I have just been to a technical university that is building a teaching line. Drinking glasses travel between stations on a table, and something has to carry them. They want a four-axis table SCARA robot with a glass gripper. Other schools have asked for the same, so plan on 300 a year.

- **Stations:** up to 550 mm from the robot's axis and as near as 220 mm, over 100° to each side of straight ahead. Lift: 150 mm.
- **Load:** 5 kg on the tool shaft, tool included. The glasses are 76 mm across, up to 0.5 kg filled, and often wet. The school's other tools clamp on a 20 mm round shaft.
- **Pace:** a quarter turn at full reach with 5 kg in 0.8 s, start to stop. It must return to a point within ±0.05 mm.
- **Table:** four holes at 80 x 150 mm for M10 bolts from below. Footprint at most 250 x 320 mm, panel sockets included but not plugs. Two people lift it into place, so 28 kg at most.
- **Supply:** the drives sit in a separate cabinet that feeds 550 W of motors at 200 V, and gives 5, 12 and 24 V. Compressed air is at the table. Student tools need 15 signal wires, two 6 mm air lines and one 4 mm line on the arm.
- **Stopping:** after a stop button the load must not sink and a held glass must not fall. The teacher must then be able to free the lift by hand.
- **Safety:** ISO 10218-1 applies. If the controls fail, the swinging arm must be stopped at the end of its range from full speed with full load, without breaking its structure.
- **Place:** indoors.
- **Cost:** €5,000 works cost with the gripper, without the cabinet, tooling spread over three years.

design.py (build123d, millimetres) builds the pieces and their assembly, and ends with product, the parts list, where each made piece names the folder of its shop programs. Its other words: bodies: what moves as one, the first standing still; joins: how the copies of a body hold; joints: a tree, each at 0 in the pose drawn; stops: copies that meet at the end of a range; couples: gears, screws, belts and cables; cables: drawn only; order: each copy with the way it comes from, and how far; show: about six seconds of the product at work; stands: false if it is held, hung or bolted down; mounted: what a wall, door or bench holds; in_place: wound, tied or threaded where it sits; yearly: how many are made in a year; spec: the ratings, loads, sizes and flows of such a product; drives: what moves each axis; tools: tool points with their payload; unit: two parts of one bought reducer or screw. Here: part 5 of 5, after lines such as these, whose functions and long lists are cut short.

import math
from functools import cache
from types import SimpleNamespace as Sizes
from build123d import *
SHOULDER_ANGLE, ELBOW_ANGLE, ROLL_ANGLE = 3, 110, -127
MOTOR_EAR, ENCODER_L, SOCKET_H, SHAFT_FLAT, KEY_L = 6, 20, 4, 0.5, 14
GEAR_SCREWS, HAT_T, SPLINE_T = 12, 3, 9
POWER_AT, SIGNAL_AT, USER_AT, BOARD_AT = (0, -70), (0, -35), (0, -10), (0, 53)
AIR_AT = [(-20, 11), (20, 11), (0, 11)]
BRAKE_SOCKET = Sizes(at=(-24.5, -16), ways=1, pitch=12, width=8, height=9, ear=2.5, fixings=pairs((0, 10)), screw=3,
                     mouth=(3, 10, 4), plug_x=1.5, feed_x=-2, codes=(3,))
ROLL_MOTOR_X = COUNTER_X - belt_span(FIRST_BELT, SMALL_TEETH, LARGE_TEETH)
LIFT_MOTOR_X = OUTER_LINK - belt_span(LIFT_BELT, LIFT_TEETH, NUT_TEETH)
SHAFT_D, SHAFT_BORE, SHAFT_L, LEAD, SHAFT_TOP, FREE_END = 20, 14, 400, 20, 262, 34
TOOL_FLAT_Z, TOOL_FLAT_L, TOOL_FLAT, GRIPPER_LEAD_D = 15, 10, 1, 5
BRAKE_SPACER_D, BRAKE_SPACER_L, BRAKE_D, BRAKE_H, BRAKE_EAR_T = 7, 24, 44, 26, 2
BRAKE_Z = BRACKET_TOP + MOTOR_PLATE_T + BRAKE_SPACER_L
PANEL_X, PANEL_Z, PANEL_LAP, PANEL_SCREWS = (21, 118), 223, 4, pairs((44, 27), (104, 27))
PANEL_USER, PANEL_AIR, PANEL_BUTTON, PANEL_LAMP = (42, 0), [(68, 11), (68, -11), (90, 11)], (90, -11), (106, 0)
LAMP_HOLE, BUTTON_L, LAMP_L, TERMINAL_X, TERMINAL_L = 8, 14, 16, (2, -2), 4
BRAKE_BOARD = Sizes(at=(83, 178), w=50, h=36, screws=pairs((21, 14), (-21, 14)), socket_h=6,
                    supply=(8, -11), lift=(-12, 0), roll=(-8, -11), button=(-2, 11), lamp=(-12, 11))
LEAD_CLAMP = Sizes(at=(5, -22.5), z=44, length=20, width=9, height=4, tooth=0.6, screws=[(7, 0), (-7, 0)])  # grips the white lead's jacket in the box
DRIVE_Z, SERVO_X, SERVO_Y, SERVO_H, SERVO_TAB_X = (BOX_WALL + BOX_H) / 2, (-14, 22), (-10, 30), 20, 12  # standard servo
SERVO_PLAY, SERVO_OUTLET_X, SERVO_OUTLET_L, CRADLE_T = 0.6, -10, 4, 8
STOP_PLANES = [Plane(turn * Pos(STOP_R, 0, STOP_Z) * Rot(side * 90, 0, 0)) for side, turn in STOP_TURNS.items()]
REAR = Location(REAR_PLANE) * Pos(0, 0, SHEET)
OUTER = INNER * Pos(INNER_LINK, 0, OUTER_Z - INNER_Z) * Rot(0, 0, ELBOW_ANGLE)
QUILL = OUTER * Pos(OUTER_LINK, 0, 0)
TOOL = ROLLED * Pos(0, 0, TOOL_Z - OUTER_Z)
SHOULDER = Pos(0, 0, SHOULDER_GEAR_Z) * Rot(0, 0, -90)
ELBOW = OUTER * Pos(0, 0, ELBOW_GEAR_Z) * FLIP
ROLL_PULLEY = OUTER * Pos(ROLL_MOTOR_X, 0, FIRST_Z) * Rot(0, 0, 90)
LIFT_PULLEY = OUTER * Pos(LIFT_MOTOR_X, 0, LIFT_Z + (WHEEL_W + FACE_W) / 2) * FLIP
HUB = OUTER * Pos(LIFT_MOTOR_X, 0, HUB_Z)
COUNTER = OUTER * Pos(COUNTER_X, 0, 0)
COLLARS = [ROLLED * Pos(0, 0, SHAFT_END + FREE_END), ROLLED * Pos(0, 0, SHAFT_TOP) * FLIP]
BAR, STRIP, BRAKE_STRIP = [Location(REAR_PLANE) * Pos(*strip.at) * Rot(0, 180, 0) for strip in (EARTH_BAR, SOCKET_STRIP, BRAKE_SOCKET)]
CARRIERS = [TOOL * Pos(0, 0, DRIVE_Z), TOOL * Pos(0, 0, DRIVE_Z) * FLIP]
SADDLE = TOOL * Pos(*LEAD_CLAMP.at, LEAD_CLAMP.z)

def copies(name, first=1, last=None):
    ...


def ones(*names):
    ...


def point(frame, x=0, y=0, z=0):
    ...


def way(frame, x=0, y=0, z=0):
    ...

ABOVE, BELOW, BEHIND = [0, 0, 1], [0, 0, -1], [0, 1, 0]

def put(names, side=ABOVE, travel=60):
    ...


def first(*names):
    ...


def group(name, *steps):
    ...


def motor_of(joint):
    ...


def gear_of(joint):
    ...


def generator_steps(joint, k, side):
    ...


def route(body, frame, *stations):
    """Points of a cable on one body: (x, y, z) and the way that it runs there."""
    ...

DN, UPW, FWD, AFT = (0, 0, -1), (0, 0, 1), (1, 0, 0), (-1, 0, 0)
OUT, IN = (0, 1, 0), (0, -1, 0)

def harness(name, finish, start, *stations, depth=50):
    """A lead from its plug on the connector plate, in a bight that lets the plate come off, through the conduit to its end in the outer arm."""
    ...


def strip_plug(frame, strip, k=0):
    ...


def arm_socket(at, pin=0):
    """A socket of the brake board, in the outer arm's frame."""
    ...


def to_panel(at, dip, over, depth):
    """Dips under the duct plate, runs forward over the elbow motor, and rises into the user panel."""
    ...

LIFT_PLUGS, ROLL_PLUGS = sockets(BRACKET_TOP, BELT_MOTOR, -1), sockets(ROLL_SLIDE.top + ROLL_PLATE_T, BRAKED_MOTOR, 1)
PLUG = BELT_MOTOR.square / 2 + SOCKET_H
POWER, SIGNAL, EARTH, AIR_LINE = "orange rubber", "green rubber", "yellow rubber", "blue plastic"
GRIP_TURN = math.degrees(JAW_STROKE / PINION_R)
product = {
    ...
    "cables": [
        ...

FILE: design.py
        harness("brake", "black rubber", strip_plug(BRAKE_STRIP, BRAKE_SOCKET), ((-25, -11, 128), FWD), ((62, -10, 165), FWD), (arm_socket(BRAKE_BOARD.supply), IN)),
        harness("user", "grey rubber", point(REAR, *USER_AT, -9), *to_panel(PANEL_USER, 142, 176, 9)),
        *[harness(f"air {k}", AIR_LINE, point(REAR, *start, -14), *to_panel(end, *z, 14))
          for k, start, end, z in zip((1, 2, 3), AIR_AT, PANEL_AIR, ((138, 181), (138, 181), (130, 172)))],
        {"d": 3, "finish": "black rubber", "through": route("outer arm", OUTER, (arm_socket(BRAKE_BOARD.lift), OUT), ((106, -11, 178), FWD), ((134, -26, BRAKE_Z + BRAKE_H - 6), FWD),
                                                             ((LIFT_MOTOR_X - 5, -BRAKE_D / 2 - SOCKET_H, BRAKE_Z + BRAKE_H - 6), FWD))},
        {"d": 3, "finish": "black rubber", "through": route("outer arm", OUTER, (arm_socket(BRAKE_BOARD.roll), OUT), ((97, -12, 159), (1, 0, -1)), ((ROLL_MOTOR_X + 15, -PLUG, 138), DN),
                                                             ((ROLL_MOTOR_X + 15, -PLUG, ROLL_PLUGS[0] + 12), DN), ((ROLL_MOTOR_X + 6, -PLUG, ROLL_PLUGS[0]), AFT))},
        *[{"d": 1.5, "finish": core, "through": route("outer arm", OUTER, (arm_socket(socket, x * share), OUT), ((at[0] + x, at[1], PANEL_Z - length - TERMINAL_L), UPW))}
          for socket, share, at, length in ((BRAKE_BOARD.button, 1, PANEL_BUTTON, BUTTON_L), (BRAKE_BOARD.lamp, 0.5, PANEL_LAMP, LAMP_L))
          for x, core in zip(TERMINAL_X, ("red rubber", "black rubber"))],  # the button's two cores, and the lamp's
        {"d": GRIPPER_LEAD_D, "finish": "white plastic", "through": [
            *route("outer arm", OUTER, ((*PANEL_USER, PANEL_Z + 50), UPW), ((135, 0, 336), FWD)),
            *route("shaft", QUILL, ((0, 0, SHAFT_TOP + 5), DN)), *route("shaft", TOOL, ((0, 0, LEAD_CLAMP.z + 18), DN)),
            *route("shaft", SADDLE, ((0, LEAD_CLAMP.width / 2, 0), IN), ((0, -LEAD_CLAMP.width / 2, 0), IN))]},
        {"d": 3, "finish": "black rubber", "through": [  # its three cores, from the end of the jacket to their plug on the servo
            *route("shaft", SADDLE, ((0, -LEAD_CLAMP.width / 2, 0), IN)),
            *route("shaft", TOOL, ((-2.5, -39, 36.5), (-1, 0, -1)), ((SERVO_OUTLET_X, -27, DRIVE_Z), OUT), ((SERVO_OUTLET_X, SERVO_Y[0] - SERVO_OUTLET_L, DRIVE_Z), OUT))]}],
    "order": [
        group("pedestal", first("Pedestal-1"), put("Conduit fitting-1"), put("Conduit nut-1", BELOW, 240), put("Earth lug-1", BEHIND), put("Earth screw-1", BEHIND)),
        first("Base plate-1"), put(copies("Foot dowel", 1, 2)), put("@pedestal"), put(copies("Foot washer", 1, 4)), put(copies("Foot bolt", 1, 4)),
        *[put(f"Stop buffer-{k}", way(Location(plane), z=1), 40) for k, plane in enumerate(STOP_PLANES, 1)],
        group("connectors", first("Connector plate-1"), put("Plate seal-1", list(IN)), put([*copies("Board standoff", 1, 4), *copies("Earth stud", 1, 2)], BEHIND),
              put([*ones("Power socket", "Signal socket", "User socket", "Small air fitting"), *copies("Large air fitting", 1, 2)], BEHIND),
              put(ones("Socket strip", "Brake socket", "Earth bar"), list(IN)), put([*copies("Socket screw", 1, 12), *copies("Jack post", 1, 2)], BEHIND),
              put([*copies("Socket nut", 1, 10), *copies("Socket nut", 13, 16)], list(IN)),
              put(["Small fitting nut-1", *copies("Large fitting nut", 1, 2)], list(IN)), put(copies("Earth nut", 1, 2), list(IN)),
              put("Signal board-1", list(IN)), put(copies("Board screw", 1, 4), list(IN))),
        group("shoulder drive", first(*motor_of("Shoulder")), put("Shoulder key-1", way(SHOULDER, 1), 40), put("Shoulder motor O-ring-1"), put("Shoulder flange-1"), put(copies("Joint motor screw", 1, 4), BELOW, 110)),
        put("@shoulder drive", ABOVE, 140), put("Shoulder hat O-ring-1"), put(gear_of("Shoulder")), put(copies("Shoulder gear screw", 1, GEAR_SCREWS), ABOVE, 80),
        *generator_steps("Shoulder", 1, ABOVE),
        group("inner arm", first("Inner arm-1"), put("Stop bolt-1"), put("Stop sleeve-1")),
        put("@inner arm", ABOVE, 80), put(copies("Shoulder output screw", 1, GEAR_SCREWS)), put("Arm cap-1"), put(copies("Cap screw", 1, 4)),
        group("elbow drive", first(*motor_of("Elbow")), put("Elbow key-1", way(ELBOW, 1), 40), put("Elbow motor O-ring-1", BELOW), put("Elbow flange-1", BELOW), put(copies("Joint motor screw", 5, 6), ABOVE, 100)),
        group("countershaft", first("Countershaft housing-1"), put(ones("Bearing outer ring", "Bearing inner ring"), BELOW), put("Bearing spacer-1"),
              put(["Bearing outer ring-2", "Bearing inner ring-2"]), put("Countershaft-1", ABOVE, 80), put("Small flange-1", BELOW),
              put("Counter key-1", way(COUNTER, 1), 30), put("Counter pinion-1", BELOW)),
        group("roll drive", first(*motor_of("Roll")), put("Roll plate-1", BELOW), put(copies("Belt motor screw", 3, 4), ABOVE, 90), put("Roll motor pulley-1", BELOW),
              put("Roll set screw-1", way(ROLL_PULLEY, 1), 50), put("Roll set screw-2", way(ROLL_PULLEY, 0, 1), 50)),
        group("lift drive", first(*motor_of("Lift")), put("Motor plate-1"), put(copies("Belt motor screw", 1, 2), BELOW, 90), put("Lift motor pulley-1"),
              put("Lift set screw-1", way(LIFT_PULLEY, 1), 40), put("Lift set screw-2", way(LIFT_PULLEY, 0, 1), 40),
              put("Brake hub-1"), put("Hub set screw-1", way(HUB, 1), 40), put("Hub set screw-2", way(HUB, 0, 1), 40),
              put(copies("Tension screw", 1, 2), way(OUTER, -1), 20)),
        group("left leg", first("Left leg-1"), put("Cover standoff-1", way(OUTER, 0, -1), 40), put(copies("Leg nut", 1, 8)[::2], BELOW, 20)),
        group("right leg", first("Right leg-1"), put("Cover standoff-2", way(OUTER, 0, 1), 40), put(copies("Leg nut", 1, 8)[1::2], BELOW, 20),
              put(copies("Board standoff", 5, 8), way(OUTER, 0, -1), 40), put("Brake board-1", way(OUTER, 0, 1), 40), put(copies("Board screw", 5, 8), way(OUTER, 0, 1), 40)),
        group("duct plate", first("Duct plate-1"), put("Conduit fitting-2"), put("Conduit nut-2", BELOW), put("Strain relief-2", BELOW)),
        group("user panel", first("User panel-1"), put(["User socket-2", "Small air fitting-2", "Lamp-1", "Brake release button-1", *copies("Large air fitting", 3, 4)]),
              put(copies("Jack post", 3, 4)), put([*copies("Socket nut", 11, 12), "Small fitting nut-2", *copies("Panel nut", 1, 2), *copies("Large fitting nut", 3, 4)], BELOW)),
        group("outer arm", first("Outer arm-1"), put("Stop washer-1", BELOW), put("Stop bolt-2", BELOW), put(copies("Dowel", 1, 2)), put("Earth lug-2"), put("Earth screw-2"),
              put(ones("Spline nut", "Spline nut bearing", "Spline nut ring"), BELOW, 110), put(copies("Nut ring screw", 1, 6), BELOW, 70),
              put("Spline nut pulley-1", BELOW), put(copies("Spline pulley screw", 1, 4), BELOW),
              put(copies("Tension eccentric", 1, 2), ABOVE, 80), put(copies("Eccentric nut", 1, 2), BELOW),
              put("@countershaft", ABOVE, 90), put(copies("Slot washer", 9, 12), BELOW), put(copies("Housing screw", 1, 4), BELOW),
              {"put": ones("Second roll belt"), "in_place": "wound"}, put("Counter pulley-1", BELOW), put("Counter washer-1", BELOW), put("Counter nut-1", BELOW),
              put("Nut bracket-1"), put(copies("Bracket screw", 1, 4), ABOVE, 90),
              # The screw nut stays on the shaft, whose plain end is fed down through the spline nut.
              put(ones("Shaft", "Screw nut", "Screw nut bearing", "Screw nut ring"), ABOVE, 290), put(copies("Nut ring screw", 7, 12)),
              put("Screw nut pulley-1", ABOVE, 140), put(copies("Screw pulley screw", 1, 4)),
              put("@roll drive", ABOVE, 150), put(copies("Slot washer", 5, 8), BELOW), put(copies("Motor plate screw", 5, 8), BELOW), {"put": ones("First roll belt"), "in_place": "wound"},
              put("@lift drive", ABOVE, 110), put(copies("Slot washer", 1, 4)), put(copies("Motor plate screw", 1, 4)), {"put": ones("Lift belt"), "in_place": "wound"},
              put(copies("Brake spacer", 1, 3)), put(ones("Brake", "Brake disc")), put(copies("Brake screw", 1, 3)),
              put("@elbow drive", BELOW, 130), put("Elbow hat O-ring-1", BELOW), put(gear_of("Elbow"), BELOW), put(copies("Elbow gear screw", 1, GEAR_SCREWS), BELOW),
              *generator_steps("Elbow", 2, BELOW),
              put("@left leg", ABOVE, 170), put("@right leg", ABOVE, 170), put(copies("Leg screw", 1, 4), ABOVE, 200),
              put("@duct plate"), put("@user panel"), put(copies("Panel screw", 1, 8)),
              put("Lower cover-1", BELOW, 160), put(copies("Lower cover screw", 1, 4), BELOW)),
        put("@outer arm", ABOVE, 220), put(copies("Elbow output screw", 1, GEAR_SCREWS), BELOW, 100), put("Arm cap-2", BELOW), put(copies("Cap screw", 5, 8), BELOW),
        # The harness is plugged in the outer arm, and the cover is threaded over the conduit's free end; for service it slides up the conduit.
        put("Arm cover-1", ABOVE, 210), put(copies("Cover screw", 1, 2), way(OUTER, 0, 1), 30), put(copies("Cover screw", 3, 4), way(OUTER, 0, -1), 30), put("Gripper plug-1"),
        put(copies("Plug screw", 1, 2)), put("Shaft grommet-1"),
        # The conduit's free end goes into the pedestal. All leads are plugged to the connector plate outside its window, and the plate is closed last.
        {"put": ones("Strain relief"), "path": [[0, 0, -60], [0, 80, 0]]}, put("@connectors", BEHIND), put(copies("Plate screw", 1, 6), BEHIND),
        *[step for k, side in ((1, BELOW), (2, ABOVE)) for step in (put(f"Collar pad-{k}", side), put(f"Stop collar-{k}", side), put(f"Collar screw-{k}", way(COLLARS[k - 1], 0, -1), 40))],
        *[group(f"carrier {k}", first(f"Jaw carrier-{k}"), put(f"Ball bush-{3 * k - 2}", way(at, 0, 1), 50), put(copies("Ball bush", 3 * k - 1, 3 * k), way(at, 0, -1), 70))
          for k, at in enumerate(CARRIERS, 1)],

        group("guide", first("Guide frame-1"), put("@carrier 1", way(TOOL, -1), 40), put("@carrier 2", way(TOOL, -1), 40), put(copies("Guide rod", 1, 3), way(TOOL, 0, 1), 110)),
        *[group(f"{name} jaw", first(f"{name.title()} jaw-1"), put(copies("Jaw cord", k, k + 1), way(TOOL, 0.42, -side * 0.9), 40)) for name, k, side in (("left", 1, 1), ("right", 3, -1))],
        group("stem", first("Gripper stem-1"), {"put": ones("Set screw nut"), "path": [[11 * v for v in way(TOOL, 0, 1)], [0, 0, 30]]},
              put(copies("Clamp washer", 5, 6), way(TOOL, 1), 20), put(copies("Clamp washer", 7, 8), way(TOOL, -1), 20)),
        # The white lead is fed down the shaft and through the stem, clamped and plugged in the open box, and drawn back up as the gripper goes on.
        group("gripper", first("Gripper box-1"), put(ones("Gripper servo", "Servo output")), put(copies("Servo screw", 1, 4), way(TOOL, 1)),
              put("Gripper pinion-1", way(TOOL, 1)), put("Pinion screw-1", way(TOOL, 1)), put("@guide", way(TOOL, 1)), put([*copies("Box screw", 7, 8), "Middle lid screw-2"], BELOW),
              put("Lead clamp-1"), put(copies("Lead clamp screw", 1, 2)),
              put("@stem"), put(copies("Lid washer", 1, 3)), put([*copies("Box screw", 1, 6), "Middle lid screw-1"]), put("@left jaw", way(TOOL, 1)), put("@right jaw", way(TOOL, 1)),
              put(copies("Jaw screw", 1, 8), way(TOOL, 1), 30), put(copies("Clamp nut", 1, 4), way(TOOL, 0, -1), 30)),
        put("@gripper", BELOW, 40), put(copies("Clamp washer", 1, 4), way(TOOL, 0, 1), 40), put(copies("Clamp screw", 1, 4), way(TOOL, 0, 1), 40), put("Clamp set screw-1", way(TOOL, 0, -1), 40)],
    "show": [{"move": {"shoulder": 45, "elbow": -55, "roll": -ROLL_ANGLE, "lift": 30}, "seconds": 1}, {"move": {"lift": -80}, "seconds": 0.6},
             {"move": {"grip": GRIP_TURN}, "seconds": 0.4}, {"move": {"lift": 70}, "seconds": 0.6},
             {"move": {"shoulder": -55, "elbow": -165, "roll": 170}, "seconds": 1.4}, {"move": {"lift": -80}, "seconds": 0.6}, {"move": {"grip": 0}, "seconds": 0.4},
             {"move": {"shoulder": 0, "elbow": 0, "roll": 0, "lift": 0}, "seconds": 1.2}],
    "stands": False, "mounted": ["Base plate-1"],
    "spec": {"grams": 22400, "volts": 200, "watts": 550},
}
